A port authority's marine workshop clears the harbour bed of tyres, bicycle frames, drums, nets and bags. Divers do it now, in poor visibility and between ship movements. The team needs a tethered underwater vehicle with a gripper. It hangs from an unmanned boat, steers itself over an object, shows the operator what lies below, takes hold, and is winched up with its catch.

The workshop will build four vehicles a year for its own boats and maintain them on the quay with hand tools. Wear parts should be standard sizes. The electronics must come out without dismantling the gripper.

The boat is fixed. Its winch carries a 10 mm tether with a strength member, DC power and data. Vehicles go in and out through an opening in the deck, with the gripper empty and hanging. A failed supply must not drop the catch. The vehicle should hang almost weightless in sea water, so that its own propulsion can place it.

| Need | Target or limit |
|---|---|
| Catch lifted in one haul | 250 kg |
| Total grip force | 4,000 N |
| Widest object admitted | 0.9 m |
| Working depth, sea water | 100 m |
| Vehicle mass in air | 135 kg at most |
| Weight in sea water | 0 to 3 kg |
| Deck opening | 0.9 m across |
| Height while hanging, gripper extended | 1.6 m at most |
| Fully open to fully closed | 10 s at most |
| Holds position in a current of | 0.5 m/s |
| Supply at the vehicle | 380 V DC, 3.7 kW |
| Loss of power | grip is held |

---

**What carries the catch**

A 250 kg catch weighs 2.45 kN. No propulsion that runs on 3.7 kW beside a gripper will lift that, so the winch lifts and the thrusters only steer. The load path is then clear: fingers, upright plates, a deck, a central mast, the tether. Everything else hangs on that path.

I compare three fingers with four. Three need 1,333 N each. Taken 220 mm from a finger's second joint, that is 293 N m. Four need 1,000 N and 220 N m, and they close round a frame or tyre from four sides. I take four, each with two joints. The upper link is 310 mm between joints and the tip link 330 mm. With the upper links level and the tips hanging, the rubber faces stand 1,063 mm apart, which admits the 0.9 m object.

**Where the second motor sits**

A motor at the knuckle is the obvious layout, but the base joint must then hold the whole moment of a straight finger: 1,000 N × (0.31 + 0.22) m = 530 N m. I put both motors on the frame and drive the knuckle by chain, through a shaft in the base joint and on along the finger at 1:1. That shaft brings the knuckle's 220 N m from the frame, so the base drive supplies only 1,000 × 0.31 = 310 N m at worst. The price is that the knuckle's motor must also turn whenever the base joint moves.

Hydraulics would give the force easily, but need a pump, valves and oil over a harbour bed. I stay electric, with eight nearly identical drives: a 1.6 N m frameless motor and a size 25 strain wave gear of 160:1. At 70 % efficiency the gear gives 179 N m. Its repeated peak of 229 N m is under the 310 N m of the base joint, so it can't sit on the joint directly. A chain from 12 to 30 teeth multiplies by 2.5, and one from 12 to 22 by 1.83. After losses I rate the base at 400 N m and the knuckle at 265 N m.

The chains have less reserve than is usual. At rated torque the base chain pulls 400 / 0.0608 = 6.6 kN against 31 kN breaking load, and the knuckle chain 265 / 0.0282 = 9.4 kN against 44 kN. Both factors are about 4.7, where a running drive would have 7. These chains creep and there is no room for larger ones, so they are inspection items. The shortfall stays open until the wear of chains and soft titanium teeth is worked out. A slip clutch behind each gear lets go at 280 N m at most, which limits a snatch to 280 / 0.0245 = 11.4 kN in the smaller chains and 18.2 kN in the knuckle chain.

Spring-applied brakes of 1.32 N m hold 1.32 × 160 = 211 N m at the gear. That is 528 N m at the base and 387 N m at the knuckle with no power.

**Keeping 10 bar out**

At 100 m the pressure is 1.0 MPa. Each drive is a sealed can of 100 mm with a 3 mm wall. Two 25 bar lip seals run on a hard sleeve, and a circlip behind the first bearing takes the sea's thrust of about 1 kN on the 35 mm sleeve. Water that passes the seals drains on to a leak probe.

The electronics have their own housing, 180 mm across with a 4 mm wall. Even as an endless tube it would buckle only at 69,000 / 3.56 × (4/88)³ = 1.8 MPa. It stands in the middle of the frame, with the camera looking down through its floor. Its 200 mm lid passes a 202 mm hole in the palm, so four screws free a hatch and the whole housing comes down.

**Steering while it hangs**

Four level thrusters and four upright ones, at an estimated 50 N each, would give 100 N in the weakest level direction and 200 N vertically. I tilt all eight by 30 degrees instead, four above the cage and four mirrored below. The weakest level direction then has 4 × 50 × cos 30° = 173 N, and the vertical still has 8 × 50 × sin 30° = 200 N. They clamp to two tube rings round the frame, clear of the fingers.

Buoyancy comes from a foam disc 188 mm thick above the deck, scooped out for the upper thrusters, and from foam blocks in the spaces round the drives. With the foam high and the drives low, the vehicle hangs upright. The foam must be ordered in a grade that stands 1.0 MPa.

**Materials and making**

Four vehicles make 16 fingers and 32 drives a year. That pays for drilling jigs but not for moulds or dies. Plates are laser cut and finished on the mill; cheeks, links and forks are milled from 6061, with their bearing seats bored in one holding. Cans and housing parts are turned. The closed chain covers are laser-sintered nylon, since they carry no drive load and need bosses, drains and thin walls in one piece.

The wet shafts are titanium, because stainless steel pits in the still water inside a bush; the sprockets are titanium too. The bushes are a marine laminate that runs in sea water without grease. They also insulate links and shafts, and chains and ball bearings make no sure contact, so palm, upper links and lay shafts each have anodes, twelve in all. The aluminium tip links, on titanium shafts, have none yet; each needs one.

Each fingertip carries a 5 mm mesh triangle that spreads the grip on bags and nets and lets water through. A rib stiffens each wing's wide edge.

**Cables, assembly and service**

The tether's strength member is potted in a cone, and a union nut draws its sleeve on to the mast without turning the tether. Power runs down the hollow mast to the housing, where two converters make 48 V. Every cable that comes to the lid plugs in there, except the earth strap, which is screwed on. The housing comes down 285 mm, and each cable has at least 330 mm to spare.

I build the drives first, then each finger between its two cheeks, with both drives on the outside of one cheek. The four finger modules slide in over the palm, between the lower floats. Floats, deck and mast follow, then the cage quadrants, foam and tether head. The housing goes in last. The covers along the fingers unscrew from outside, and the long chain is tightened by jacking out the fork at the upper link's end. The short chains are tightened by rollers on eccentric pins. Their lock screws lie under the cover at the finger's root, which comes off only once the finger module is drawn out.

**Check against the brief**

- Catch of 250 kg: met only for an evenly shared load. Each finger carries 613 N; at the end of a level tip that is 613 × 0.343 = 210 N m, against 265. If two fingers carry it all there, 421 N m is more than their brakes hold. The knuckle brakes must therefore hold more than 421 / (1.83 × 160) = 1.44 N m each. Their clutches may slip from 240 N m, or 440 N m at the knuckle, so they must hold more as well, to leave room for a jerk of the winch; how much gear and chains allow is still open, and it may cost longer and heavier cans. The mast's neck limits side pull to 1.6 kN at the nose, which is vehicle and catch together, in air, pulled 27 degrees off the axis. The boat must stay above the vehicle. A current or a snag can still pull the tether further over, so the neck must be thicker; for what pull, and whether the sleeve above it bears that too, has to be worked out.
- Grip of 4,000 N: met up to 265 mm from the knuckle. Missed at the tips on rated torque, where each finger gives 265 / 0.33 = 803 N. The 330 N m peak just reaches 1,000 N there briefly, and the brake then holds it. That rests on estimated losses; if they prove higher, the lay sprocket needs more teeth.
- Object of 0.9 m: met, 1.06 m.
- Depth of 100 m: to be tested. The tubes have margin on paper; seals and foam need a pressure test.
- Mass: not shown. 120 kg is specified against 135 kg; the parts must be summed with the chosen foam.
- Weight in water: to be tested. I estimate about 2 kg, trimmed afloat.
- Deck opening of 0.9 m: met, 0.76 m over the thruster ducts.
- Hanging height of 1.6 m: met, 1.42 m from nose to straight fingertips.
- Closing in 10 s: to be tested. At 15 degrees a second, 110 degrees take 7.3 s. With both joints moving, the knuckle's motor turns at 1,467 rpm, above the 1,194 rpm that 200 W allows at rated torque, so this holds only for a lightly loaded finger.
- Current of 0.5 m/s: to be tested. With 0.6 m² and a drag coefficient of 1.2, the drag is about 92 N against 173 N, and the tether adds to it.
- Supply: met only with load sharing. The converters give 73 A, and all drives and thrusters together would ask 85 A.
- Grip without power: met, 528 and 387 N m held against 310 and, with the full grip at the tips, 330.
- View below: camera, lamp and sonar are to be tested in murky water.
- Standard wear parts: met for chains, seals, ball bearings and the diameters of the bushes; missed for sprockets and the rollers that tighten the short chains. Whether stocked spares will do is still to be asked.
- Hand tools on the quay: to be tried. Tightening a short chain means taking off foam, cage quadrants and finger.

Two more weak spots remain. With the tips closed nearly level, about 160 mm stays open between the wide corners of neighbouring meshes, so a loose can may fall out. A net between the meshes would close it; the port must say if it needs one. And a hand can still reach the base chain from above, so the drives must be off before anyone works on deck. A fixed cover must close off the chain's upper run as well; that the link clears it over the full 110 degrees is still to be checked.

The model that follows still has the present brakes, clutches and neck, and no such cover. All four hold up its release: the first three could drop a catch, and the fourth could cost a finger.

design.py (build123d, millimetres) builds the pieces and their assembly, and ends with product, the parts list, where each made piece names the folder of its shop programs. Its other words: bodies: what moves as one, the first standing still; joins: how the copies of a body hold; joints: a tree, each at 0 in the pose drawn; couples: gears, screws, belts and cables; cables: drawn only; order: each copy with the way it comes from, and how far; show: about six seconds of the product at work; yearly: how many are made in a year; spec: the ratings, loads, sizes and flows of such a product; drives: what moves each axis; tools: tool points with their payload; balances: it walks, flies, swims or balances. Part 1 of 5:

FILE: design.py
"""Tethered diving grapple: four two-jointed fingers under a round cage with eight thrusters and a foam disc."""

import collections
import functools
import math

from build123d import *


# ---------------------------------------------------------------- Cage. Heights count from the middle of the lower ring.
FINGERS = 4
RING_GAP, RING_TUBE, RING_WALL = 283, 25, 2
UPRIGHT_R, UPRIGHT_W, UPRIGHT_T = 335, 42, 8
BLADE_T = 6                                     # the cage arm, between two uprights
ARC_OFF = BLADE_T / 2 + UPRIGHT_T               # a ring arc runs from upright to upright
ARC_R, ARC_STUB, ARC_SOCKET_D = UPRIGHT_R - ARC_OFF, 6, RING_TUBE + 0.3
UPRIGHT_X = UPRIGHT_R - 4
UPRIGHT_LOW = (103.5, 116.5)
UPRIGHT_HIGH = tuple(RING_GAP - y for y in UPRIGHT_LOW)
CLAMP_L, CLAMP_H, CLAMP_W, CLAMP_EAR, CLAMP_GAP, CLAMP_PITCH = 52, 17, 16, 10, 1, 38
CLAMP_ANGLES, LAMP_ANGLE = (30, 42.5), 57
LAMP_D, LAMP_TOP, LAMP_L, LAMP_IN, LAMP_LEG = 46, -20, 80, 22, 9
LAMP_SCREWS, LEG_X = (-45, -80), LAMP_D / 2 - LAMP_IN + 1

# Thrusters: the lower four mirror the upper four.
THRUSTER_R, THRUSTER_ANGLE, THRUSTER_RISE, THRUSTER_HEADING, THRUSTER_PITCH = 320, 34, 94, 162, 30
DUCT_R, THROAT_R, HUB_R, FOOT_DROP, FOOT_PITCH = 60, 47, 23, 62, 19
BRACKET_T, BRACKET_BEND_R, BRACKET_TAB, BRACKET_RIM = 6, 9, 32, 8

# ---------------------------------------------------------------- Foam, top plate and tether head
DECK_TOP, DECK_T, DECK_R, DECK_REACH = 174, 10, 150, 210
PALM_TOP, PALM_T, PALM_REACH, ARM_W = -101, 8, 178, 90
PALM_UNDER, PALM_HOLE = PALM_TOP - PALM_T, 202                  # the housing passes through the palm
HATCH_T, HATCH_R, HATCH_REACH, HATCH_LUG, HATCH_SCREW_R = 6, 106, 126, 30, 114
DECK_SCREWS, PALM_SCREWS = (125, 192), (112, 166)
FOAM_R, FOAM_LAYER, FOAM_LAYERS, SCOOP_R, SCOOP_ANGLE = 311, 47, 4, 94, 35
FOAM_TOP = DECK_TOP + FOAM_LAYERS * FOAM_LAYER
FOAM_VENT_R, FOAM_VENT_D = 120, 8
POST_R, POST_D, POST_WALL, POST_L = 118, 20, 5, 184
TOP_R, TOP_T, TOP_HOLE, TOP_SLOT = 180, 3, 64, 14
ROD_L, STAY_D, STAY_WALL, FOAM_HOLE = 400, 14, 2.5, 14.1        # a stay tube, bonded in the foam, carries each post
SPINE_D, SPINE_BORE, SPINE_PITCH, SPINE_HEAD, SPINE_FOOT = 42, 20, 1.5, 22, 25
SPINE_FLANGE_D, SPINE_FLANGE_T, SPINE_PCD = 84, 10, 64
NECK_D, NECK_L, NECK_FILLET = 32, 52, 3
COUPLING_Z, COUPLING_D, COUPLING_L, COUPLING_SCREW, COUPLING_TURN, COUPLING_FLATS, FLATS_L = 380, 52, 75, 22, 210, 46, 14
COUPLING_LIP, COLLAR_D, COLLAR_T, HEAD_DOWEL_R, HEAD_DOWEL_D, HEAD_DOWEL_L = 12, 40, 11, 16, 4, 12
SLEEVE_Z, SLEEVE_FOOT = COUPLING_Z + COUPLING_L, -COUPLING_LIP - COLLAR_T
SPINE_L, DECK_BORE, FOAM_BORE = SLEEVE_Z + SLEEVE_FOOT - DECK_TOP, SPINE_D + 0.2, SPINE_D + 4
SLEEVE_D, SLEEVE_L, NOSE_L, NOSE_D, NOSE_SPIGOT, NOSE_SCREW, TETHER_D = 32, 191, 54, 22, 15, 8, 10
SLEEVE_BORE, CONE_D, CONE_L, FLARE_R, FLARE_L, CABLE_D = 12, 24, 54, 40, 18, 6
PLUG_L, SOCKET_BODY_L, SOCKET_SCREW, SOCKET_SEAT_D, SOCKET_SEAT_L = 8, 44, 17, 24, 12       # the tether's connector, on a shoulder in the spine's head
DOG_D, DOG_L, DOG_SCREW_L = 3.5, 2.5, 12                                            # ISO 4028 M5
ANODE_D, ANODE_T, LINK_ANODE_X = 40, 10, 106
# Floats fill the room round the drives, until the robot weighs next to nothing in sea water.
FLOAT_R, FLOAT_EDGE, FLOAT_WELL, FLOAT_FRONT, FLOAT_TOP = 292, 39, 102, 215, DECK_TOP - 1
FLOAT_SPLIT, FLOAT_STEP, FLOAT_BROW, FLOAT_SILL = 18, 110, 140, 7
FLOAT_ROD, FLOAT_HOLE, CHANNEL_W, CHANNEL_H = (125, 66), 12, 58, 16
LOWER_LIPS, MIDDLE_LIP = (150, 135), (225, 185)                 # lips under and over the base drive, and the corner of the one over the knuckle drive
LOWER_NOSE, LOWER_LEAN, LOWER_SKIRT = 165, 15, PALM_T - 1       # the lower float leans with the root guard's back, and reaches down round the palm

# ---------------------------------------------------------------- Electronics housing
POD_D, POD_BORE, POD_CUP, POD_SEAT, POD_TOP = 180, 172, 156, 1.5, 92
POD_RIM, POD_PISTON, POD_FLOOR, POD_LID_D, POD_ROD_R = 10, 20, 14, 200, 94.5
POD_BOTTOM = PALM_UNDER - POD_SEAT
POD_L = POD_TOP - POD_BOTTOM - 2 * POD_RIM
POD_CORD, POD_GROOVE_W, POD_GROOVE_H, POD_GROOVES = 3, 3.7, 2.5, (3.5, 10.5)
WINDOW_D, WINDOW_PLUG, WINDOW_T, WINDOW_PLAY, WINDOW_VIEW, POD_SEAT_D = 56, 40, 5, 0.2, 48, POD_D + 0.3
PORT_R, PORT_ANGLES, INNER_PORT_R, PORT_THREAD, PORT_STEM, PORT_H = 68, (9, 27, 45, 63, 81), 38, 10, 10, 34
FEED_ANGLE, FEED_RISE, FEED_COIL_R, FEED_PLUG_L = 135, 14, 26, 28                   # the 380 V connector is angled, and its plug points along the lead's coil
COLUMN_R, COLUMN_L, STUD_L, TRAY_D, TRAY_T, BOARD_T = 68, 40, 8, 150, 3, 1.6
BRIDGE_T, BRIDGE_H, BRIDGE_WALL, BRIDGE_PLAY, BRIDGE_WAYS = 4, 25, 3, 0.2, (54, 144, 216, 324)
TRAY_Z = [POD_BOTTOM + POD_FLOOR + (k + 1) * COLUMN_L + under for k, under in enumerate((0, TRAY_T, TRAY_T + BRIDGE_T))]
MODULE_FOOT, POWER_HOLE, TERMINAL_HOLE, TERMINAL_PAIR = 3, 4.3, 4.3, 7
INLET_AT, OUTLETS_AT, COMPUTER_PLUG = (-43, 0), [(23.5, 14), (23.5, -14)], (44, 324)     # on the power board
CAN_PLUGS, PROBE_PLUG = [(45, 8), (45, -8)], (54, 222)
INLET_TERMINALS = [(INLET_AT[0], INLET_AT[1] + s * TERMINAL_PAIR) for s in (1, -1)]
OUTLET_TERMINALS = [[(x + s * TERMINAL_PAIR, y) for s in (-1, 1)] for x, y in OUTLETS_AT]
# Bought modules: length, width, height, screw pitch, and the middle of each.
CONVERTER, CAMERA = (110, 34, 12, 98, [(0, 33), (0, -33)]), (78, 30, 28, 68, [(0, 0)])
COMPUTER, MODEM = (100, 79, 30, 90, [(0, -14)]), (64, 30, 16, 54, [(0, 45)])
CONTROLLER, INLET_FUSE = (100, 50, 22, 90, [(0, 28), (0, -28)]), (60, 12, 16, 52, [(0, 57)])
EARTH_AT, LID_EARTH_R, LID_STRAP_R, EARTH_T = (42, 57), 20, 52, 2
PROBE, PROBE_AT = (16, 8, 3), (-28, -58)                                            # the leak probe, on the floor

# ---------------------------------------------------------------- Fingers, seen from the side: x outward, y up, z toward the casing
BASE_AT, TIP_L = (248, -66), 330
BASE_POSE, KNUCKLE_POSE, JOINT_RANGE = (8, 10, 11, 12), (80, 80, 81, 76), 110
OVERRUN, STOP_FROM = 3, 21                                      # metal stops stand this far past each end of a joint's range
STOP_ANGLES = (-OVERRUN, JOINT_RANGE + OVERRUN)
CHEEK_IN, CHEEK_T, CHEEK_BACK, CHEEK_SHOULDER, CHEEK_NOSE = 27, 10, 98, 86, 35
CHEEK_OUT, CHEEK_TOP = CHEEK_IN + CHEEK_T, DECK_TOP - DECK_T
CHEEK_FRONT = BASE_AT[0] + CHEEK_NOSE
ARM_SCREWS, DECK_THREAD, PALM_THREAD, END_THREAD, CAN_THREAD = [(266, 60), (266, 78)], 13, 14, 14, 8.5
CHEEK_PINS, CHEEK_PIN_L, KEY_HOLE = [(135, -90), (272, 42)], 70, 10     # two dowels keep the cheeks' seats in line

# Duplex roller chains ISO 606: 08B-2 from the drives, with 38 links each, and 10B-2 to the knuckle.
Chain = collections.namedtuple("Chain", "pitch roller plate_h row tooth_w inner_w width")
CHAIN_08B, CHAIN_10B = Chain(12.7, 8.51, 11.8, 13.92, 7, 7.75, 28), Chain(15.875, 10.16, 14.7, 16.59, 9, 9.65, 33)
DRIVE_TEETH, BASE_TEETH, LAY_TEETH, KNUCKLE_TEETH, KNUCKLE_LINKS = 12, 30, 22, 11, 50
TOOTH_BEVEL, TOOTH_BEVEL_H = 1.2, 4
CHAIN_DRIFT = 0.2                                               # a chain runs with its plates toward one side of the teeth
UPPER_L = (KNUCKLE_LINKS - KNUCKLE_TEETH) / 2 * CHAIN_10B.pitch
BASE_CHAIN, BASE_CHAIN_ANGLE, GUARD_CHAIN, GUARD_CHAIN_ANGLE = 100.5, 164, 129, 111
# A roller shoe presses on each short chain, and bears the full pull of either direction. It runs on an eccentric pin that lies in both cheeks,
# and a screw in one of the flange's holes locks the pin. Half a turn takes up 1.2 % of wear in the base chain, and 1.5 % in the guard chain.
BASE_SHOE, BASE_SHOE_PUSH, GUARD_SHOE, GUARD_SHOE_PUSH, SHOE_THROW = (188, -3), 272, (249, 16), 208, 4.5
SHOE_D, SHOE_L, SHOE_BORE, SHOE_PIN_D, SHOE_SEAT, SHOE_BUSH_L = 28, 44, 21, 20, 23, 11.5
SHOE_HEAD_D, SHOE_END_D, SHOE_FLANGE_D, SHOE_FLANGE_T, SHOE_PLAY = 30, 10, 53, 6, 0.2
INDEX_R, INDEX_HOLE, INDEX_HOLES, SPANNER_DEPTH = 21.5, 5.2, 16, 5
# A bent strip under the palm covers the base chain's lower run, and the underside of its sprocket.
SKID_T, SKID_W, SKID_R, SKID_BEND_R, SKID_SLOPE, SKID_WRAP = 2, 32, 68.5, 3, 37, 67
SKID_FROM, SKID_FOOT_W, SKID_SCREWS = 148, 50, [(168, -14), (168, 14)]
DRIVE_HEX, JOINT_HEX, HEX_PLAY = 24, 28, 0.08
DRIVE_HEX_R, JOINT_HEX_R = 13.6, 15.5                           # the hexagons' corners are turned off
SPROCKET_SHORT, SPROCKET_LONG, PINION_LONG, KNUCKLE_HUB = 15, 18, 25, 17        # hub ends, from the middle of the chain
END_PLAY, BUSH_FLANGE, THIN_FLANGE = 0.3, 2, 1.5
LAY_SHOULDER = CHEEK_OUT + BUSH_FLANGE + END_PLAY
GUARD_CHAIN_Z, CASING_CHAIN_Z = -LAY_SHOULDER - SPROCKET_LONG, 60
LAY_D, KNUCKLE_D, KNUCKLE_END_D, PINION_END_D, RUN_PLAY = 40, 32, 25, 20, 0.2       # room for the bushes to swell and shrink
LAY_SEAT, KNUCKLE_SEAT, KNUCKLE_END_SEAT, DRIVE_END_SEAT, PINION_END_SEAT = 44, 36, 28, 34, 23     # ISO 3547 bushes
WASHER_D, WASHER_T, SHAFT_SHORT = 34, 4, 0.5
PIN_R, PIN_D, PIN_L, SPROCKET_HOLE, LAY_HOLE_R, BASE_HOLE, BASE_HOLE_R = 34, 8, 50, 18, 26.5, 26, 37.5
# A strut on the ends of lay shaft and knuckle shaft takes the chain's pull
STRUT_T, STRUT_ROOT_R, STRUT_END_R, ECCENTRIC_D, TAKE_UP, SPANNER_HOLE = 10, 22, 27, 36, 8, 4
STRUT_Z, STRUT_L = CASING_CHAIN_Z + KNUCKLE_HUB + END_PLAY + THIN_FLANGE, UPPER_L + TAKE_UP / 2
STRUT_OUT = STRUT_Z + STRUT_T + END_PLAY

LINK_W, LINK_H, LINK_FROM, LINK_TO, LINK_EDGE = 80, 66, 62, 203, 1.5
EAR_R, EAR_IN, EAR_OUT, EAR_SLOT = 43, 18.1, 24.8, 75
POCKET_FROM, POCKET_TO, POCKET_W, POCKET_FLOOR = 79, 143, 58, -25
MORTISE_FROM, MORTISE_W, SHELF_Y, TONGUE_Y = 149, 52, 8, -14
LAP_SCREWS, LAP_Z, JACK_Y, JACK_WALL = (171, 195), 15, 21, 178
TROUGH_W, TROUGH_FLOOR, PANEL_DEPTH, FORK_POCKET, TONGUE_W = 16, 12, 4, 20, MORTISE_W - 0.2
SENSOR_X, SENSOR_PITCH, SENSOR_WAY = 63, 44, 17                 # the sensor's moulded plug passes through strut and casing
WASHER_THIN, JACK_L, FORK_BACK = 1.6, 40, 1.5
FORK_FROM, FORK_R, FORK_RECESS, FORK_GROOVE = 207, 28, 5, 9
FORK_SLOT, FORK_THROAT, FORK_LEDGE, LEDGE_Y = UPPER_L - 29, UPPER_L - 42, UPPER_L - 38, FORK_R - FORK_POCKET
HEEL_L, HEEL_H, TOE_L, TIP_FILLET = 33, 9, 47, 5.5              # the knuckle's stops
TIP_W, TIP_HUB, TIP_END, MESH_FROM, MESH_TO, MESH_W, MESH_T = 30, 24, 13, 102, 322, 286, 5
MESH_HOLE, MESH_PITCH, MESH_SCREW_Z = 12, 17, 9
RIB_T, RIB_L, RIB_H, RIB_END_H, RIB_SCREWS, RIB_THREAD = 10, 118, 36, 8, (25, 85), 8
RIB_X = MESH_FROM + 2 + RIB_T / 2
STRIP_W, STRIP_T, STRIP_FROM, GRIP_FROM, STRIP_HOLE = 20, 2, 30, 72, 7
TIP_BACK = math.degrees(math.asin((TIP_HUB - TIP_END) / math.hypot(TIP_L, TIP_HUB - MESH_T - TIP_END)) + math.atan2(TIP_HUB - MESH_T - TIP_END, TIP_L))
TIP_SLOTS = [(50, 14), (80, 14), (110, 14), (139, 13), (167, 13), (194, 12), (220, 11), (245, 10), (269, 10), (292, 9), (313, 9)]   # place, width
TIP_CHORD, TIP_SLANT, MESH_SLOTS, GRIP_AT = 6.5, 50, (2, 4, 6, 9), 220
CASING_R, CASING_IN, CASING_OUT, CASING_WALL, CASING_EDGE, CASING_SEAM = 39, 41, 96, 2.5, 5, 175
ROOT_CASING_SCREWS, END_CASING_SCREWS = (100, 157), (216, 240)
SIGHT_X, SIGHT_L, SIGHT_W, SIGHT_RIM, SIGHT_RIM_H = 230, 26, 10, 5, 2
GUARD_R, GUARD_TOP_R, GUARD_OUT, GUARD_WALL, GUARD_EDGE, GUARD_BOSSES, GUARD_BOSS_OFF = 55, 42, 96, 3, 8, (60, 88), 12
GUARD_SHOE_R = 24                                               # the guard's front swells round the shoe
BOSS_D, BOSS_FLOOR = 15, 7

# ---------------------------------------------------------------- Joint drive: z runs from the cheek to the end of the can
CAN_D, CAN_BORE = 100, 94
CAN_END, CAN_FLOOR, PISTON_PLAY = 173, 166, 0.2                 # the hard anodising of bore and piston takes half the play
CAN_MOUTH, MOUTH_TO, RAMP_H, RAMP_L = 95, 99, 0.7, 2            # the O-rings pass the screw holes untouched, and ride up a ramp
BAND_FROM, BAND_TO, BAND_D = 74, 84, 103
CORD, GROOVE_W, GROOVE_H = 2, 2.7, 1.6
FLANGE_RIM, FLANGE_TOP, SPIGOT_D, SPIGOT_L, FLANGE_PCD, BARREL_D = 8, 20, 56, 14, 74, 70
SEAL_D, SEAL_SEAT, SEAL_W = 35, 47, 7                           # DIN 3760
SEAL_SLEEVE_L, SEAL_LEAD, SHOULDER_D = 20, 3, 33                # the seals run on a hard sleeve, and ride up its 20 degree lead
SHAFT_CORD, SHAFT_GROOVE, SHAFT_GROOVE_W, SHAFT_GROOVE_D = 1.5, -14, 2, 27.7        # an O-ring seals the sleeve to the shaft
SHAFT_D, BEARING_D, BEARING_W, BEARING_Z = 30, 55, 13, 3        # 6006
CLIP_T, CLIP_GROOVE_D, CLIP_GROOVE_W = 2, 58, 2.15              # DIN 472
CLIP_Z, ENCODER_BORE, ENCODER_TO = BEARING_Z + BEARING_W, 36, 22
# Slip clutch: a tolerance ring between a hub on the drive shaft and a drum on the flexspline.
CLUTCH_D, CLUTCH_FROM, CLUTCH_SEAT, CLUTCH_TO, CLUTCH_HOLE, CLUTCH_HOLE_R = 58, 23, 35, 39.5, 8, 22.5
SLIP_FROM, SLIP_L, DRUM_BORE, DRUM_D, DRUM_HOLE = 24, 15, 60, 64, 15
SUPPORT_BORE, SUPPORT_D, SUPPORT_W, SUPPORT_Z = 50, 65, 7, 42.5                     # 6810
# Strain wave gear, cup type, size 25.
GEARBOX_D, GEARBOX_RATIO, FLEX_FROM, SPLINE_FROM, SPLINE_TO = 85, 160, 50, 74, 84
FLEX_PILOT, FLEX_PCD, FLEX_BOSS_D, FLEX_BOSS_T, CUP_D, CUP_ROOM, GENERATOR_L = 20, 30, 40, 3, 62, 67, 15
TIE_PCD, SPLINE_HOLES, TIE_THREAD = 75, 16, 13.5
WIRE_ANGLE, WIRE_D, WIRE_Z, PROBE_R = 90, 6, 23.5, 45
# A spigot centres the flange, and a dowel in a roomy hole takes the gear's reaction into the cheek
DOWEL_D, DOWEL_L, DOWEL_HOLE, CHEEK_DOWEL, PILOT_PLAY = 8, 16, 8.2, 22.5, 0.04
BASE_DRIVE_TURN, KNUCKLE_DRIVE_TURN = 45, 70                    # the flanges' screws stand clear of the shoes
DRAIN_ANGLE = 270 - (BASE_DRIVE_TURN + KNUCKLE_DRIVE_TURN) / 2  # at the bottom of either drive, water that passes the seals drains on to the leak probe
SKIRT_FROM, PISTON_TO, RING_TO, RING_GROOVES, FLANGE_GROOVE = 63, 109, 129, (66, 102), 14
# Frameless motor, on a shaft in two bearings 6801.
WEB_FROM, MOTOR_D, MOTOR_FROM, MOTOR_TO, END_TURNS, STATOR_BORE, ROTOR_BORE = 85, 68, 91, 127, 5, 40, 30
ROTOR_JOURNAL, ROTOR_BEARING_D, ROTOR_BEARING_W, ROTOR_PLAY, MOTOR_SHAFT, MOTOR_FLAT = 12, 21, 5, 0.2, 10, 4
PLATE_D, PLATE_TO, PLATE_BOSS_D, LEAD_SLOT = 84, 132, 28, 10
BRAKE_D, BRAKE_L, BRAKE_FLANGE, MAGNET_T = 56, 14.5, 2, 2.5
SPACER_PCD, SPACER_STUD, DRIVER_Z, DRIVER_D = 50, 6, 149, 84
BRAKE_TO = PLATE_TO + BRAKE_L
CAN_SCREW_Z, CAN_SCREW_ANGLES, CAN_PORT_R = 95, (-123.75, -56.25), 28               # between the tie screws, where a key reaches both from outside
DRIVER_HOLE, MOTOR_PLUG, HALL_PLUG, BRAKE_PLUG = 3.2, (35, 0), (35, -50), (35, 150)    # plugs: radius and angle
ENCODER_PLUG, LEAK_PLUG, SUPPLY_PLUG = (35, 67.5), (35, 115), (-30, 2)              # the supply's plug: x and y, a quarter turn from the cable's port
CAN_PORTS = [(0, CAN_PORT_R), (0, 0)]                           # for the cable, and a vent plug

# ISO metric screws: coarse pitch, clearance hole, cap head, countersunk head.
THREAD_PITCH = {3: 0.5, 4: 0.7, 5: 0.8, 6: 1, 8: 1.25, 10: 1.5}
CLEAR = {3: 3.4, 4: 4.5, 5: 5.5, 6: 6.6, 8: 9}
CAP_HEAD = {3: 5.5, 4: 7, 5: 8.5, 6: 10, 8: 13}
KEY = {3: 2.5, 4: 3, 5: 4, 6: 5, 8: 6, 10: 5}
SUNK = 2.24
LEAD_IN, GLUE_PLAY, SLIDE_PLAY = 0.5, 0.05, 0.1
# Interference: dowels m6 in H7, the bearings on m5 and in N7, and the oversize that bushes, seals and tolerance rings are sold with.
PIN_FIT, BEARING_FIT, BUSH_FIT, SEAL_FIT, SLIP_FIT = 0.01, 0.015, 0.08, 0.2, 0.09


# ================================================================ Sketch and hole helpers
def polar(r, angle, about=(0, 0)):
    return (about[0] + r * math.cos(math.radians(angle)), about[1] + r * math.sin(math.radians(angle)))


def swung(p, angle, about=(0, 0)):
    """A point turned about the origin, and moved to about."""
    return polar(math.hypot(*p), math.degrees(math.atan2(p[1], p[0])) + angle, about)


def spaced(r, count, start=0):
    return [polar(r, start + 360 * k / count) for k in range(count)]


def quarters(points):
    """The same points at each of the four fingers."""
    return [swung(p, 90 * k) for k in range(4) for p in points]


def broken(points):
    """A turned outline of (r, z) corners; a third figure chamfers that corner."""
    out = []
    for before, here, after in zip([points[-1], *points[:-1]], points, [*points[1:], points[0]]):
        if len(here) == 2:
            out.append(here)
            continue
        for other in (before, after):
            step = here[2] / math.dist(here[:2], other[:2])
            out.append((here[0] + (other[0] - here[0]) * step, here[1] + (other[1] - here[1]) * step))
    return out


def section(points):
    """The half section of a turned piece, to revolve about Z."""
    return Face(Wire.make_polygon([(r, 0, z) for r, z in broken(points)]))


def outline(points, plane=Plane.XY):
    """A face through (x, y) corners; a third figure rounds that corner."""
    corners = []
    for before, here, after in zip([points[-1], *points[:-1]], points, [*points[1:], points[0]]):
        p = Vector(*here[:2])
        if len(here) == 2:
            corners.append([p])
            continue
        a, b = (Vector(*before[:2]) - p).normalized(), (Vector(*after[:2]) - p).normalized()
        half = math.acos(a.dot(b)) / 2
        reach = here[2] / math.tan(half)
        corners.append([p + a * reach, p + (a + b).normalized() * (here[2] / math.sin(half) - here[2]), p + b * reach])
    edges = []
    for here, after in zip(corners, [*corners[1:], corners[0]]):
        if len(here) == 3:
            edges.append(Edge.make_three_point_arc(*here))
        if (here[-1] - after[0]).length > 1e-6:
            edges.append(Edge.make_line(here[-1], after[0]))
    face = Face(Wire(edges))
    return plane * (face if face.normal_at().Z > 0 else -face)


def lozenge(a, ra, b, rb, z=0):
    """A face round two circles, as a chain lies on its wheels."""
    way = math.degrees(math.atan2(b[1] - a[1], b[0] - a[0]))
    side = math.degrees(math.acos((ra - rb) / math.dist(a, b)))
    p = [(*q, z) for q in (polar(ra, way + side, a), polar(ra, way + 180, a), polar(ra, way - side, a), polar(rb, way - side, b), polar(rb, way, b), polar(rb, way + side, b))]
    return Face(Wire([Edge.make_three_point_arc(*p[:3]), Edge.make_line(p[2], p[3]), Edge.make_three_point_arc(*p[3:]), Edge.make_line(p[5], p[0])]))


def hexagon(flats, z=0):
    return outline(spaced(flats / math.sqrt(3), 6), Plane.XY.offset(z))


def bore(points, at, way):
    """Takes the turned shape of (r, depth) corners out of the piece at each place, entering along way."""
    tool = Solid.revolve(section(points), 360, Axis.Z)
    add([Plane(p, z_dir=way).location * tool for p in at], mode=Mode.SUBTRACT)


def drilled(d, depth, at, way=(0, 0, -1)):
    bore([(0, -1), (d / 2, -1), (d / 2, depth), (0, depth)], at, way)


def blind(d, depth, at, way=(0, 0, -1)):
    """A hole that ends in the drill's point."""
    bore([(0, -1), (d / 2, -1), (d / 2, depth), (0, depth + 0.3 * d)], at, way)


def tapped(d, depth, at, way=(0, 0, -1)):
    """A blind thread, drilled three pitches deeper."""
    core, deep = (d - THREAD_PITCH[d]) / 2, depth + 3 * THREAD_PITCH[d]
    bore([(0, -1), (d / 2, -1), (d / 2, depth), (core, depth), (core, deep), (0, deep + 0.6 * core)], at, way)


def sunk(d, depth, at, way=(0, 0, -1), threaded=False):
    """A clearance hole, or a thread, for a countersunk screw ISO 10642."""
    head, clear = SUNK * d / 2, (d if threaded else CLEAR[d]) / 2
    bore([(0, -1), (head, -1), (head, 0), (clear, head - clear), (clear, depth), (0, depth)], at, way)


def seat(d, depth, at, way=(0, 0, -1)):
    """A bore with a lead-in."""
    bore([(0, -1), (d / 2 + LEAD_IN, -1), (d / 2 + LEAD_IN, 0), (d / 2, LEAD_IN), (d / 2, depth), (0, depth)], at, way)


def level(points, z):
    return [(x, y, z) for x, y in points]


def groove(r, z, width=GROOVE_W, depth=GROOVE_H - PISTON_PLAY / 2):
    """The corners of an O-ring groove in a piston, with z rising."""
    return [(r, z), (r - depth, z), (r - depth, z + width), (r, z + width)]


UP, DOWN = (0, 0, 1), (0, 0, -1)
BASE_DRIVE_AT = polar(BASE_CHAIN, BASE_CHAIN_ANGLE, BASE_AT)
KNUCKLE_DRIVE_AT = polar(GUARD_CHAIN, GUARD_CHAIN_ANGLE, BASE_AT)
RING_Z = TIP_END - BASE_AT[1] + max(polar(UPPER_L, a)[1] + polar(TIP_L, a + b)[1] + polar(TIP_HUB - MESH_T - TIP_END, a + b)[0] for a, b in zip(BASE_POSE, KNUCKLE_POSE))
GUARD_SCREWS = [swung((s, GUARD_BOSS_OFF), GUARD_CHAIN_ANGLE, BASE_AT) for s in GUARD_BOSSES]
DRIVE_SEATS = [(BASE_DRIVE_AT, BASE_DRIVE_TURN), (KNUCKLE_DRIVE_AT, KNUCKLE_DRIVE_TURN)]
BASE_FLANGE_SCREWS, KNUCKLE_FLANGE_SCREWS = [[polar(FLANGE_PCD / 2, turn + 45 + 90 * k, at) for k in range(4)] for at, turn in DRIVE_SEATS]
# With a new chain, each eccentric points away from it.
BASE_ROLLER, GUARD_ROLLER = polar(-SHOE_THROW, BASE_SHOE_PUSH, BASE_SHOE), polar(-SHOE_THROW, GUARD_SHOE_PUSH, GUARD_SHOE)
SHOE_SCREWS = [polar(INDEX_R, BASE_SHOE_PUSH + 90, BASE_SHOE), polar(INDEX_R, GUARD_SHOE_PUSH - 90, GUARD_SHOE)]


# ================================================================ Joint drive
PISTON_R, LAND_R = (CAN_BORE - PISTON_PLAY) / 2, (CAN_MOUTH - PISTON_PLAY) / 2
BEARING_SEAT_R, JOURNAL_R = (BEARING_D - BEARING_FIT) / 2, (SHAFT_D + BEARING_FIT) / 2
SUPPORT_SEAT_R, GEARBOX_R, CHEEK_DOWEL_AT = (SUPPORT_D - BEARING_FIT) / 2, (GEARBOX_D - PILOT_PLAY) / 2, polar(FLANGE_PCD / 2, CHEEK_DOWEL)
FLANGE_SECTION = [(SEAL_SEAT / 2, -SPIGOT_L, 0.8), ((SPIGOT_D - PILOT_PLAY) / 2, -SPIGOT_L, 0.8), ((SPIGOT_D - PILOT_PLAY) / 2, 0), (CAN_D / 2, 0, 0.8), (CAN_D / 2, FLANGE_RIM, 0.4),
                  (PISTON_R, FLANGE_RIM), *groove(PISTON_R, FLANGE_GROOVE), (PISTON_R, FLANGE_TOP, 1), (BARREL_D / 2, FLANGE_TOP), (BARREL_D / 2, FLEX_FROM), (GEARBOX_R, FLEX_FROM),
                  (GEARBOX_R, SPLINE_FROM, LEAD_IN), (CUP_ROOM / 2, SPLINE_FROM, LEAD_IN), (CUP_ROOM / 2, FLEX_FROM + 1), (SUPPORT_SEAT_R, FLEX_FROM), (SUPPORT_SEAT_R, ENCODER_TO),
                  (BEARING_SEAT_R, ENCODER_TO, LEAD_IN), (BEARING_SEAT_R, BEARING_Z), (SEAL_SEAT / 2 - 1.5, BEARING_Z), (SEAL_SEAT / 2 - 1.5, 0), (SEAL_SEAT / 2, 0)]
# Three of each four holes in the circular spline take a tie screw; the wires of encoder and leak probe pass through one of the others.
TIES, WIRE_HOLE = [p for k, p in enumerate(spaced(TIE_PCD / 2, SPLINE_HOLES)) if k % 4], polar(TIE_PCD / 2, WIRE_ANGLE)
BARREL_PORTS, WIRE_DEPTH = [((*polar(BARREL_D / 2, a), WIRE_Z), (*polar(-1, a), 0)) for a in (WIRE_ANGLE, DRAIN_ANGLE)], (BARREL_D - BEARING_D) / 2 + 2
FLEX_SCREWS, SPACERS = spaced(FLEX_PCD / 2, 6), spaced(SPACER_PCD / 2, 3, 90)


def make_drive_flange():
    """Carries the drive shaft's seals and bearings, and on its barrel the circular spline. A circlip behind the first bearing takes the sea's thrust on the shaft."""
    with BuildPart() as part:
        revolve(section(FLANGE_SECTION), Axis.Z)
        bore([(0, 0), (CLIP_GROOVE_D / 2, 0), (CLIP_GROOVE_D / 2, CLIP_GROOVE_W), (0, CLIP_GROOVE_W)], [(0, 0, CLIP_Z)], UP)
        tapped(8, 12, level(spaced(FLANGE_PCD / 2, 4, 45), 0), UP)
        tapped(4, TIE_THREAD, level(TIES, SPLINE_FROM))
        drilled(DOWEL_D, DOWEL_L / 2 + 1, level([CHEEK_DOWEL_AT], 0), UP)
        drilled(CLEAR[4], SPLINE_FROM - FLEX_FROM + 1, level([WIRE_HOLE], SPLINE_FROM))
        for port, inward in BARREL_PORTS:
            drilled(WIRE_D, WIRE_DEPTH, [port], inward)
    return part.part


CLUTCH_RIM_R, CLUTCH_RECESS_R = (DRUM_BORE - RUN_PLAY) / 2, WASHER_D / 2 + 0.5
CLUTCH_HUB_SECTION = [(DRIVE_HEX / 2, CLIP_Z, LEAD_IN), (ENCODER_BORE / 2, CLIP_Z, LEAD_IN), (ENCODER_BORE / 2, CLUTCH_FROM), (CLUTCH_RIM_R, CLUTCH_FROM), (CLUTCH_RIM_R, SLIP_FROM),
                      (CLUTCH_D / 2, SLIP_FROM), (CLUTCH_D / 2, CLUTCH_TO, LEAD_IN), (CLUTCH_RECESS_R, CLUTCH_TO, LEAD_IN), (CLUTCH_RECESS_R, CLUTCH_SEAT), (DRIVE_HEX / 2, CLUTCH_SEAT)]


def make_clutch_hub():
    """Its collar carries the encoder's ring, and clamps the bearing and the seals' sleeve to the shaft's shoulder.."""
    with BuildPart() as part:
        revolve(section(CLUTCH_HUB_SECTION), Axis.Z)
        extrude(hexagon(DRIVE_HEX), amount=CLUTCH_TO, mode=Mode.SUBTRACT)
        drilled(CLUTCH_HOLE, CLUTCH_TO - CLUTCH_FROM + 1, level(spaced(CLUTCH_HOLE_R, 6, 30), CLUTCH_TO))
    return part.part


NECK_R, FLEX_PILOT_R, DRUM_FROM, DRUM_TO = (SUPPORT_BORE + BEARING_FIT) / 2, (FLEX_PILOT - PILOT_PLAY) / 2, CLUTCH_FROM + 0.5, FLEX_FROM + FLEX_BOSS_T - 0.5
CLUTCH_DRUM_SECTION = [(DRUM_BORE / 2, DRUM_FROM, 0.8), (DRUM_D / 2, DRUM_FROM, 0.3), (DRUM_D / 2, SUPPORT_Z - 0.5, LEAD_IN), (NECK_R + 2, SUPPORT_Z - 0.5), (NECK_R + 2, SUPPORT_Z), (NECK_R, SUPPORT_Z),
                       (NECK_R, FLEX_FROM, LEAD_IN), (FLEX_PILOT_R, FLEX_FROM), (FLEX_PILOT_R, DRUM_TO, LEAD_IN), (DRUM_HOLE / 2, DRUM_TO), (DRUM_HOLE / 2, CLUTCH_TO), (DRUM_BORE / 2, CLUTCH_TO)]


def make_clutch_drum():
    """Pressed over the tolerance ring until it meets the hub."""
    with BuildPart() as part:
        revolve(section(CLUTCH_DRUM_SECTION), Axis.Z)
        drilled(8, FLEX_FROM - CLUTCH_TO + 1, level(FLEX_SCREWS, FLEX_FROM))
    return part.part


def tube_section(bore_d, d, z0, z1, ramp_h, ramp_l):
    """A pressure tube with a ramp for the O-rings at each end."""
    return [(bore_d / 2, z0 + ramp_l), (bore_d / 2 + ramp_h, z0), (d / 2, z0, LEAD_IN), (d / 2, z1, LEAD_IN), (bore_d / 2 + ramp_h, z1), (bore_d / 2, z1 - ramp_l)]


GEAR_TUBE_SECTION = tube_section(CAN_BORE, CAN_D, FLANGE_RIM, BAND_FROM - END_PLAY, RAMP_H, RAMP_L)


def make_gear_tube():
    with BuildPart() as part:
        revolve(section(GEAR_TUBE_SECTION), Axis.Z)
    return part.part


STACK_FROM, STACK_TO, BEARING_LIP_R = MOTOR_FROM + END_TURNS, MOTOR_TO - END_TURNS, ROTOR_BEARING_D / 2 - 1.5
ROTOR_BEARINGS = (MOTOR_FROM - ROTOR_BEARING_W, PLATE_TO - 1 - ROTOR_PLAY - ROTOR_BEARING_W)
MOTOR_RING_SECTION = [(GEARBOX_D / 2, SKIRT_FROM, 0.8), (PISTON_R, SKIRT_FROM, 1), *groove(PISTON_R, RING_GROOVES[0]), (PISTON_R, BAND_FROM), (BAND_D / 2, BAND_FROM, 0.8),
                      (BAND_D / 2, BAND_TO, 0.8), (LAND_R, BAND_TO), (LAND_R, MOUTH_TO - 1), (PISTON_R, MOUTH_TO - LEAD_IN), *groove(PISTON_R, RING_GROOVES[1]), (PISTON_R, PISTON_TO, 1),
                      (PLATE_D / 2, PISTON_TO), (PLATE_D / 2, RING_TO, LEAD_IN), (MOTOR_D / 2, RING_TO, LEAD_IN), (MOTOR_D / 2, STACK_FROM), (MOTOR_D / 2 - 1, STACK_FROM), (MOTOR_D / 2 - 1, MOTOR_FROM),
                      (ROTOR_BEARING_D / 2, MOTOR_FROM, LEAD_IN), (ROTOR_BEARING_D / 2, ROTOR_BEARINGS[0]), (BEARING_LIP_R, ROTOR_BEARINGS[0]), (BEARING_LIP_R, WEB_FROM),
                      (CUP_ROOM / 2, WEB_FROM), (CUP_ROOM / 2, SPLINE_TO), (GEARBOX_D / 2, SPLINE_TO)]


def make_motor_ring():
    """Joins gear tube and can, and centres the circular spline. The stator is bonded in it, and passes its heat to the water."""
    with BuildPart() as part:
        revolve(section(MOTOR_RING_SECTION), Axis.Z)
        drilled(CLEAR[4], RING_TO - SPLINE_TO + 1, level([*TIES, WIRE_HOLE], RING_TO))
        for angle in CAN_SCREW_ANGLES:
            tapped(3, CAN_THREAD, level([polar(LAND_R, angle)], CAN_SCREW_Z), (*polar(-1, angle), 0))
    return part.part


PLATE_FROM, PLATE_PILOT_R = ROTOR_BEARINGS[1] - 0.3, (MOTOR_D - PILOT_PLAY) / 2
END_PLATE_SECTION = [(ROTOR_BEARING_D / 2, PLATE_FROM, LEAD_IN), (PLATE_BOSS_D / 2, PLATE_FROM), (PLATE_BOSS_D / 2, MOTOR_TO), (PLATE_PILOT_R, MOTOR_TO, LEAD_IN), (PLATE_PILOT_R, RING_TO),
                     (PLATE_D / 2, RING_TO), (PLATE_D / 2, PLATE_TO, LEAD_IN), (BEARING_LIP_R, PLATE_TO), (BEARING_LIP_R, PLATE_TO - 1), (ROTOR_BEARING_D / 2, PLATE_TO - 1)]
LEAD_WAY = [(PLATE_D / 2 + LEAD_SLOT, 0), ((BRAKE_D + LEAD_SLOT + 1) / 2, 0)]


def make_motor_end_plate():
    """Carries the rotor's rear bearing, the brake and the board. The motor's leads lie in its open slot.."""
    with BuildPart() as part:
        revolve(section(END_PLATE_SECTION), Axis.Z)
        drilled(CLEAR[4], PLATE_TO - RING_TO + 1, level([*TIES, WIRE_HOLE], PLATE_TO))
        drilled(3, PLATE_TO - MOTOR_TO + 1, level(SPACERS, PLATE_TO))
        extrude(lozenge(LEAD_WAY[0], LEAD_SLOT / 2, LEAD_WAY[1], LEAD_SLOT / 2, MOTOR_TO), amount=PLATE_TO - MOTOR_TO, dir=UP, mode=Mode.SUBTRACT)
    return part.part


ROTOR_JOURNAL_R, ROTOR_SEAT_R = (ROTOR_JOURNAL + PIN_FIT) / 2, (ROTOR_BORE - GLUE_PLAY) / 2
ROTOR_SHAFT_FROM, ROTOR_SHAFT_TO, ROTOR_SHOULDER_R = SPLINE_TO - GENERATOR_L + 0.5, BRAKE_TO - MAGNET_T, ROTOR_JOURNAL / 2 + 1.2
ROTOR_SHAFT_SECTION = [(0, ROTOR_SHAFT_FROM), (MOTOR_SHAFT / 2, ROTOR_SHAFT_FROM, LEAD_IN), (MOTOR_SHAFT / 2, SPLINE_TO), (ROTOR_JOURNAL_R, SPLINE_TO, 0.3), (ROTOR_JOURNAL_R, MOTOR_FROM),
                       (ROTOR_SHOULDER_R, MOTOR_FROM), (ROTOR_SHOULDER_R, STACK_FROM - 2), (ROTOR_SEAT_R + 1.5, STACK_FROM - 2), (ROTOR_SEAT_R + 1.5, STACK_FROM), (ROTOR_SEAT_R, STACK_FROM),
                       (ROTOR_SEAT_R, STACK_TO, LEAD_IN), (ROTOR_SHOULDER_R, STACK_TO), (ROTOR_SHOULDER_R, ROTOR_BEARINGS[1]), (ROTOR_JOURNAL_R, ROTOR_BEARINGS[1]), (ROTOR_JOURNAL_R, PLATE_TO, 0.3),
                       (MOTOR_SHAFT / 2, PLATE_TO), (MOTOR_SHAFT / 2, ROTOR_SHAFT_TO, LEAD_IN), (0, ROTOR_SHAFT_TO)]
ROTOR_FLATS = [(ROTOR_SHAFT_FROM, SPLINE_TO), (PLATE_TO, ROTOR_SHAFT_TO)]


def make_rotor_shaft():
    """A flat at one end drives the wave generator, and one at the other the brake's disc.."""
    with BuildPart() as part:
        revolve(section(ROTOR_SHAFT_SECTION), Axis.Z)
        for z0, z1 in ROTOR_FLATS:
            with Locations((MOTOR_FLAT, 0, z0)):
                Box(MOTOR_SHAFT, MOTOR_SHAFT, z1 - z0, align=(Align.MIN, Align.CENTER, Align.MIN), mode=Mode.SUBTRACT)
    return part.part


MOTOR_CAN_SECTION = [(CAN_MOUTH / 2, BAND_TO, LEAD_IN), (CAN_D / 2, BAND_TO, LEAD_IN), (CAN_D / 2, CAN_END, 2), (0, CAN_END), (0, CAN_FLOOR), (CAN_BORE / 2, CAN_FLOOR),
                     (CAN_BORE / 2, MOUTH_TO + RAMP_L), (CAN_MOUTH / 2, MOUTH_TO)]


def make_motor_can():
    with BuildPart() as part:
        revolve(section(MOTOR_CAN_SECTION), Axis.Z)
        drilled(PORT_THREAD, CAN_END - CAN_FLOOR + 1, level(CAN_PORTS, CAN_END))
        for angle in CAN_SCREW_ANGLES:
            sunk(3, 5, level([polar(CAN_D / 2, angle)], CAN_SCREW_Z), (*polar(-1, angle), 0))
    return part.part


def mill_hexagon(flats, z0, z1):
    """Takes the six flats off a shaft between z0 and z1."""
    add(Solid.extrude(hexagon(flats + 12, z0) - hexagon(flats - HEX_PLAY, z0), (0, 0, z1 - z0)), mode=Mode.SUBTRACT)


JOURNAL_TO, SHAFT_TO, SEAL_SLEEVE_Z = CLIP_Z - SHAFT_SHORT, CLUTCH_SEAT - SHAFT_SHORT, BEARING_Z - SEAL_SLEEVE_L
DRIVE_SHAFT_INSIDE = [(SHOULDER_D / 2, SEAL_SLEEVE_Z), (JOURNAL_R, SEAL_SLEEVE_Z), *groove(JOURNAL_R, SHAFT_GROOVE, SHAFT_GROOVE_W, JOURNAL_R - SHAFT_GROOVE_D / 2),
                      (JOURNAL_R, JOURNAL_TO, LEAD_IN), (DRIVE_HEX_R, JOURNAL_TO), (DRIVE_HEX_R, SHAFT_TO, 1), (0, SHAFT_TO)]
PINION_FROM, PINION_TO, PINION_END = -PINION_LONG - CHEEK_OUT, SPROCKET_LONG - CHEEK_OUT, -2 * CHEEK_OUT
BASE_DRIVE_SHAFT_SECTION = [(0, PINION_END), ((PINION_END_D - RUN_PLAY) / 2, PINION_END, 1), ((PINION_END_D - RUN_PLAY) / 2, PINION_FROM), (DRIVE_HEX_R, PINION_FROM, 1),
                            (DRIVE_HEX_R, PINION_TO), (SHOULDER_D / 2, PINION_TO, LEAD_IN), *DRIVE_SHAFT_INSIDE]


def make_base_drive_shaft():
    """From the clutch to the sprocket between the cheeks.."""
    with BuildPart() as part:
        revolve(section(BASE_DRIVE_SHAFT_SECTION), Axis.Z)
        mill_hexagon(DRIVE_HEX, PINION_FROM, PINION_TO)
        mill_hexagon(DRIVE_HEX, JOURNAL_TO, SHAFT_TO)
        tapped(6, END_THREAD, [(0, 0, SHAFT_TO)])
    return part.part


GUARD_HEX_TO = -LAY_SHOULDER - CHEEK_OUT
GUARD_HEX_FROM = GUARD_HEX_TO - SPROCKET_LONG - PINION_LONG + SHAFT_SHORT
DRIVE_THRUST = BUSH_FLANGE + END_PLAY - CHEEK_IN - CHEEK_OUT
KNUCKLE_DRIVE_SHAFT_SECTION = [(0, GUARD_HEX_FROM), (DRIVE_HEX_R, GUARD_HEX_FROM, 1), (DRIVE_HEX_R, GUARD_HEX_TO), ((SHAFT_D - RUN_PLAY) / 2, GUARD_HEX_TO, LEAD_IN),
                               ((SHAFT_D - RUN_PLAY) / 2, DRIVE_THRUST), (SHOULDER_D / 2, DRIVE_THRUST, LEAD_IN), *DRIVE_SHAFT_INSIDE]


def make_knuckle_drive_shaft():
    """From the clutch through both cheeks to the sprocket in the root guard.."""
    with BuildPart() as part:
        revolve(section(KNUCKLE_DRIVE_SHAFT_SECTION), Axis.Z)
        mill_hexagon(DRIVE_HEX, GUARD_HEX_FROM, GUARD_HEX_TO)
        mill_hexagon(DRIVE_HEX, JOURNAL_TO, SHAFT_TO)
        tapped(6, END_THREAD, [(0, 0, SHAFT_TO)])
        tapped(6, END_THREAD, [(0, 0, GUARD_HEX_FROM)], UP)
    return part.part


def make_driver_board():
    with BuildPart() as part:
        with BuildSketch():
            Circle(DRIVER_D / 2)
            with Locations(SPACERS):
                Circle(DRIVER_HOLE / 2, mode=Mode.SUBTRACT)
        extrude(amount=BOARD_T)
    return part.part


# ================================================================ Sprockets and joint shafts
def pitch_r(teeth, chain=CHAIN_08B):
    return chain.pitch / 2 / math.sin(math.pi / teeth)


def tip_r(teeth, chain=CHAIN_08B):
    return round(pitch_r(teeth, chain) + (1.1 * chain.pitch - chain.roller) / 2, 1)


def hub_r(teeth, chain=CHAIN_08B):
    """The largest hub of ISO 606, which the plates clear."""
    return math.floor(chain.pitch / math.tan(math.pi / teeth) - 1.04 * chain.plate_h - 0.76) / 2


def tooth_rows(chain):
    near, far = (chain.row - chain.tooth_w) / 2, (chain.row + chain.tooth_w) / 2
    return (-far, -near), (near, far)


def sprocket_section(teeth, hole, z0, z1, chain=CHAIN_08B):
    hub, tip = hub_r(teeth, chain), tip_r(teeth, chain)
    rows = [p for a, b in tooth_rows(chain) for p in ((hub, a), (tip, a), (tip, b), (hub, b))]
    return [(hole / 2, z0, LEAD_IN), (hub, z0, LEAD_IN), *rows, (hub, z1, LEAD_IN), (hole / 2, z1, LEAD_IN)]

def tooth_gap(teeth, chain, z):
    """The gap at +x, midway between the narrowest and the widest of ISO 606: the roller's seat, and a flank on each side."""
    r, seat_r, half = pitch_r(teeth, chain), 0.51 * chain.roller, (130 - 90 / teeth) / 2
    flank_r = chain.roller * (0.12 * (teeth + 2) + 0.008 * (teeth ** 2 + 180)) / 2
    centre, sweep = polar(seat_r + flank_r, 180 - half, (r, 0)), math.degrees(0.75 * chain.roller / flank_r)
    flank = [polar(flank_r, share * sweep - half, centre) for share in (0, 0.5, 1)]
    upper, lower = [(x, y, z) for x, y in flank], [(x, -y, z) for x, y in flank]
    out = [(r + chain.pitch, flank[2][1], z), (r + chain.pitch, -flank[2][1], z)]
    return Face(Wire([Edge.make_three_point_arc(lower[0], (r - seat_r, 0, z), upper[0]), Edge.make_three_point_arc(*upper), Edge.make_line(upper[2], out[0]),
                      Edge.make_line(*out), Edge.make_line(out[1], lower[2]), Edge.make_three_point_arc(*lower[::-1])]))


def cut_teeth(teeth, chain=CHAIN_08B):
    """Bevels both sides of each row, to lead the chain's plates on, and cuts the gaps."""
    tip = tip_r(teeth, chain)
    for a, b in tooth_rows(chain):
        for side, inward in ((a, TOOTH_BEVEL), (b, -TOOTH_BEVEL)):
            revolve(section([(tip - TOOTH_BEVEL_H, side), (tip + TOOTH_BEVEL_H, side), (tip + TOOTH_BEVEL_H, side + 2 * inward)]), Axis.Z, mode=Mode.SUBTRACT)
    gap = Solid.extrude(tooth_gap(teeth, chain, -chain.row), (0, 0, 2 * chain.row))
    add([gap.rotate(Axis.Z, 360 * k / teeth) for k in range(teeth)], mode=Mode.SUBTRACT)


DRIVE_SPROCKET_SECTION = sprocket_section(DRIVE_TEETH, DRIVE_HEX, -PINION_LONG, SPROCKET_LONG)
LAY_SPROCKET_SECTION = sprocket_section(LAY_TEETH, JOINT_HEX, -SPROCKET_SHORT, SPROCKET_LONG)
KNUCKLE_SPROCKET_SECTION = sprocket_section(KNUCKLE_TEETH, JOINT_HEX, -KNUCKLE_HUB, KNUCKLE_HUB, CHAIN_10B)
BASE_SPROCKET_SECTION = sprocket_section(BASE_TEETH, LAY_SEAT, -SPROCKET_LONG, SPROCKET_LONG)


def hex_sprocket(points, teeth, flats, chain=CHAIN_08B):
    with BuildPart() as part:
        revolve(section(points), Axis.Z)
        cut_teeth(teeth, chain)
        extrude(hexagon(flats), amount=30, both=True, mode=Mode.SUBTRACT)
    return part.part


def make_drive_sprocket():
    return hex_sprocket(DRIVE_SPROCKET_SECTION, DRIVE_TEETH, DRIVE_HEX)


def make_lay_sprocket():
    with BuildPart() as part:
        add(hex_sprocket(LAY_SPROCKET_SECTION, LAY_TEETH, JOINT_HEX))
        drilled(SPROCKET_HOLE, SPROCKET_SHORT + SPROCKET_LONG + 1, level(spaced(LAY_HOLE_R, 6, 30), SPROCKET_LONG))
    return part.part


def make_knuckle_sprocket():
    return hex_sprocket(KNUCKLE_SPROCKET_SECTION, KNUCKLE_TEETH, JOINT_HEX, CHAIN_10B)


def make_base_sprocket():
    """Pinned between the upper link's ears."""
    with BuildPart() as part:
        revolve(section(BASE_SPROCKET_SECTION), Axis.Z)
        cut_teeth(BASE_TEETH)
        seat(PIN_D, 2 * SPROCKET_LONG + 1, level(spaced(PIN_R, 4, 45), SPROCKET_LONG))
        drilled(BASE_HOLE, 2 * SPROCKET_LONG + 1, level(spaced(BASE_HOLE_R, 4), SPROCKET_LONG))
    return part.part


CASING_HEX_FROM, CASING_HEX_TO = CASING_CHAIN_Z - KNUCKLE_HUB, CASING_CHAIN_Z + KNUCKLE_HUB - SHAFT_SHORT
LAY_FROM, LAY_COLLAR_TO, STRUT_JOURNAL_R = GUARD_CHAIN_Z - SPROCKET_SHORT + SHAFT_SHORT, CASING_HEX_FROM - 1.5, (PINION_END_D - RUN_PLAY) / 2
CASING_END = [(JOINT_HEX_R, CASING_HEX_FROM), (JOINT_HEX_R, CASING_HEX_TO, 1), (STRUT_JOURNAL_R, CASING_HEX_TO), (STRUT_JOURNAL_R, STRUT_OUT, LEAD_IN), (0, STRUT_OUT)]
LAY_SHAFT_SECTION = [(0, LAY_FROM), (JOINT_HEX_R, LAY_FROM, 1), (JOINT_HEX_R, -LAY_SHOULDER), ((LAY_D - RUN_PLAY) / 2, -LAY_SHOULDER, 1), ((LAY_D - RUN_PLAY) / 2, LAY_SHOULDER),
                     (LAY_D / 2 + 3, LAY_SHOULDER, LEAD_IN), (LAY_D / 2 + 3, LAY_COLLAR_TO, LEAD_IN), (LAY_D / 2 - 1, LAY_COLLAR_TO), (LAY_D / 2 - 1, CASING_HEX_FROM), *CASING_END]


def make_lay_shaft():
    """The base joint's pin, which also passes the knuckle's drive from the guard to the casing."""
    with BuildPart() as part:
        revolve(section(LAY_SHAFT_SECTION), Axis.Z)
        mill_hexagon(JOINT_HEX, LAY_FROM, -LAY_SHOULDER)
        mill_hexagon(JOINT_HEX, CASING_HEX_FROM, CASING_HEX_TO)
        tapped(6, END_THREAD, [(0, 0, LAY_FROM)], UP)
        tapped(6, END_THREAD, [(0, 0, STRUT_OUT)])
    return part.part


SLOT_HALF, KNUCKLE_BUSH_L, KNUCKLE_END_BUSH_L = TIP_W / 2 + 0.2 + BUSH_FLANGE, 26, 21
KNUCKLE_FROM = THIN_FLANGE - SLOT_HALF - KNUCKLE_END_BUSH_L - END_PLAY
KNUCKLE_SHAFT_SECTION = [(0, KNUCKLE_FROM), ((KNUCKLE_END_D - RUN_PLAY) / 2, KNUCKLE_FROM, 1), ((KNUCKLE_END_D - RUN_PLAY) / 2, -TIP_W / 2), (JOINT_HEX_R, -TIP_W / 2, 1),
                         (JOINT_HEX_R, TIP_W / 2), ((KNUCKLE_D - RUN_PLAY) / 2, TIP_W / 2 + LEAD_IN), ((KNUCKLE_D - RUN_PLAY) / 2, CASING_HEX_FROM - LEAD_IN), *CASING_END]


def make_knuckle_shaft():
    with BuildPart() as part:
        revolve(section(KNUCKLE_SHAFT_SECTION), Axis.Z)
        mill_hexagon(JOINT_HEX, -TIP_W / 2, TIP_W / 2)
        mill_hexagon(JOINT_HEX, CASING_HEX_FROM, CASING_HEX_TO)
        tapped(6, END_THREAD, [(0, 0, KNUCKLE_FROM)], UP)
        tapped(6, END_THREAD, [(0, 0, STRUT_OUT)])
    return part.part


END_WASHER_SECTION = [(CLEAR[6] / 2, 0), (WASHER_D / 2, 0), (WASHER_D / 2, WASHER_T, 1), (SUNK * 3, WASHER_T), (CLEAR[6] / 2, WASHER_T - SUNK * 3 + CLEAR[6] / 2)]


def make_end_washer():
    with BuildPart() as part:
        revolve(section(END_WASHER_SECTION), Axis.Z)
    return part.part


# A shoe's pin is drawn at its height between the cheeks, with its eccentric toward +x.
SHOE_PIN_R, SHOE_HEAD_R, SHOE_END_R = (SHOE_PIN_D - RUN_PLAY) / 2, (SHOE_HEAD_D - SLIDE_PLAY) / 2, (SHOE_END_D - SLIDE_PLAY) / 2
SHOE_FLANGE_FROM, SHOE_SHOULDER, SHOE_END_TO = SHOE_PLAY - CHEEK_IN, CHEEK_IN - SHOE_PLAY, CHEEK_OUT - SHAFT_SHORT
SHOE_FLANGE_TO, BASE_PIN_FROM, GUARD_PIN_SHOULDER = SHOE_FLANGE_FROM + SHOE_FLANGE_T, SHAFT_SHORT - CHEEK_OUT, -CHEEK_OUT - SHAFT_SHORT
GUARD_PIN_FROM = GUARD_PIN_SHOULDER - SHOE_L - 2 * THIN_FLANGE - END_PLAY
SHOE_FLANGE = [(SHOE_HEAD_R, SHOE_FLANGE_FROM), (SHOE_FLANGE_D / 2, SHOE_FLANGE_FROM, LEAD_IN), (SHOE_FLANGE_D / 2, SHOE_FLANGE_TO, LEAD_IN)]
SHOE_END = [(SHOE_END_R, SHOE_SHOULDER), (SHOE_END_R, SHOE_END_TO, 1), (0, SHOE_END_TO)]
BASE_PIN_SECTION = [(0, BASE_PIN_FROM), (SHOE_HEAD_R, BASE_PIN_FROM, 1), *SHOE_FLANGE, (SHOE_HEAD_R, SHOE_FLANGE_TO), (SHOE_HEAD_R, SHOE_SHOULDER), *SHOE_END]
GUARD_PIN_SECTION = [(0, GUARD_PIN_FROM), (SHOE_HEAD_R, GUARD_PIN_FROM), *SHOE_FLANGE, (SHOE_PIN_R, SHOE_FLANGE_TO), (SHOE_PIN_R, SHOE_SHOULDER, LEAD_IN), *SHOE_END]
BASE_ECCENTRIC, GUARD_ECCENTRIC = (SHOE_FLANGE_TO, SHOE_SHOULDER), (GUARD_PIN_FROM, GUARD_PIN_SHOULDER)
BASE_SPANNER, GUARD_SPANNER = level(spaced(SHOE_HEAD_R - 4, 4, 45), BASE_PIN_FROM), level([(SHOE_THROW, y) for y in (-6, 6)], GUARD_PIN_FROM)


def shoe_pin(points, eccentric, spanner):
    """Turned with a pin spanner from the guard's side."""
    with BuildPart() as part:
        revolve(section(points), Axis.Z)
        with BuildSketch(Plane.XY.offset(eccentric[0])):
            Circle(SHOE_HEAD_D / 2 + 1)
            with Locations((SHOE_THROW, 0)):
                Circle(SHOE_PIN_R, mode=Mode.SUBTRACT)
        extrude(amount=eccentric[1] - eccentric[0], mode=Mode.SUBTRACT)
        drilled(INDEX_HOLE, SHOE_FLANGE_T + 1, level(spaced(INDEX_R, INDEX_HOLES), SHOE_FLANGE_TO))
        blind(SPANNER_HOLE, SPANNER_DEPTH, spanner, UP)
    return part.part


def make_base_shoe_pin():
    """Carries its shoe between the cheeks."""
    return shoe_pin(BASE_PIN_SECTION, BASE_ECCENTRIC, BASE_SPANNER)


def make_guard_shoe_pin():
    """Reaches through both cheeks, and carries its shoe in the root guard."""
    return shoe_pin(GUARD_PIN_SECTION, GUARD_ECCENTRIC, GUARD_SPANNER)


SHOE_SEAT_L = SHOE_BUSH_L - THIN_FLANGE + 0.5
SHOE_SECTION = [(SHOE_SEAT / 2, 0, LEAD_IN), (SHOE_D / 2, 0, LEAD_IN), (SHOE_D / 2, SHOE_L, LEAD_IN), (SHOE_SEAT / 2, SHOE_L, LEAD_IN), (SHOE_SEAT / 2, SHOE_L - SHOE_SEAT_L),
                (SHOE_BORE / 2, SHOE_L - SHOE_SEAT_L), (SHOE_BORE / 2, SHOE_SEAT_L), (SHOE_SEAT / 2, SHOE_SEAT_L)]


def make_chain_shoe():
    """A roller with a bush in each end."""
    with BuildPart() as part:
        revolve(section(SHOE_SECTION), Axis.Z)
    return part.part
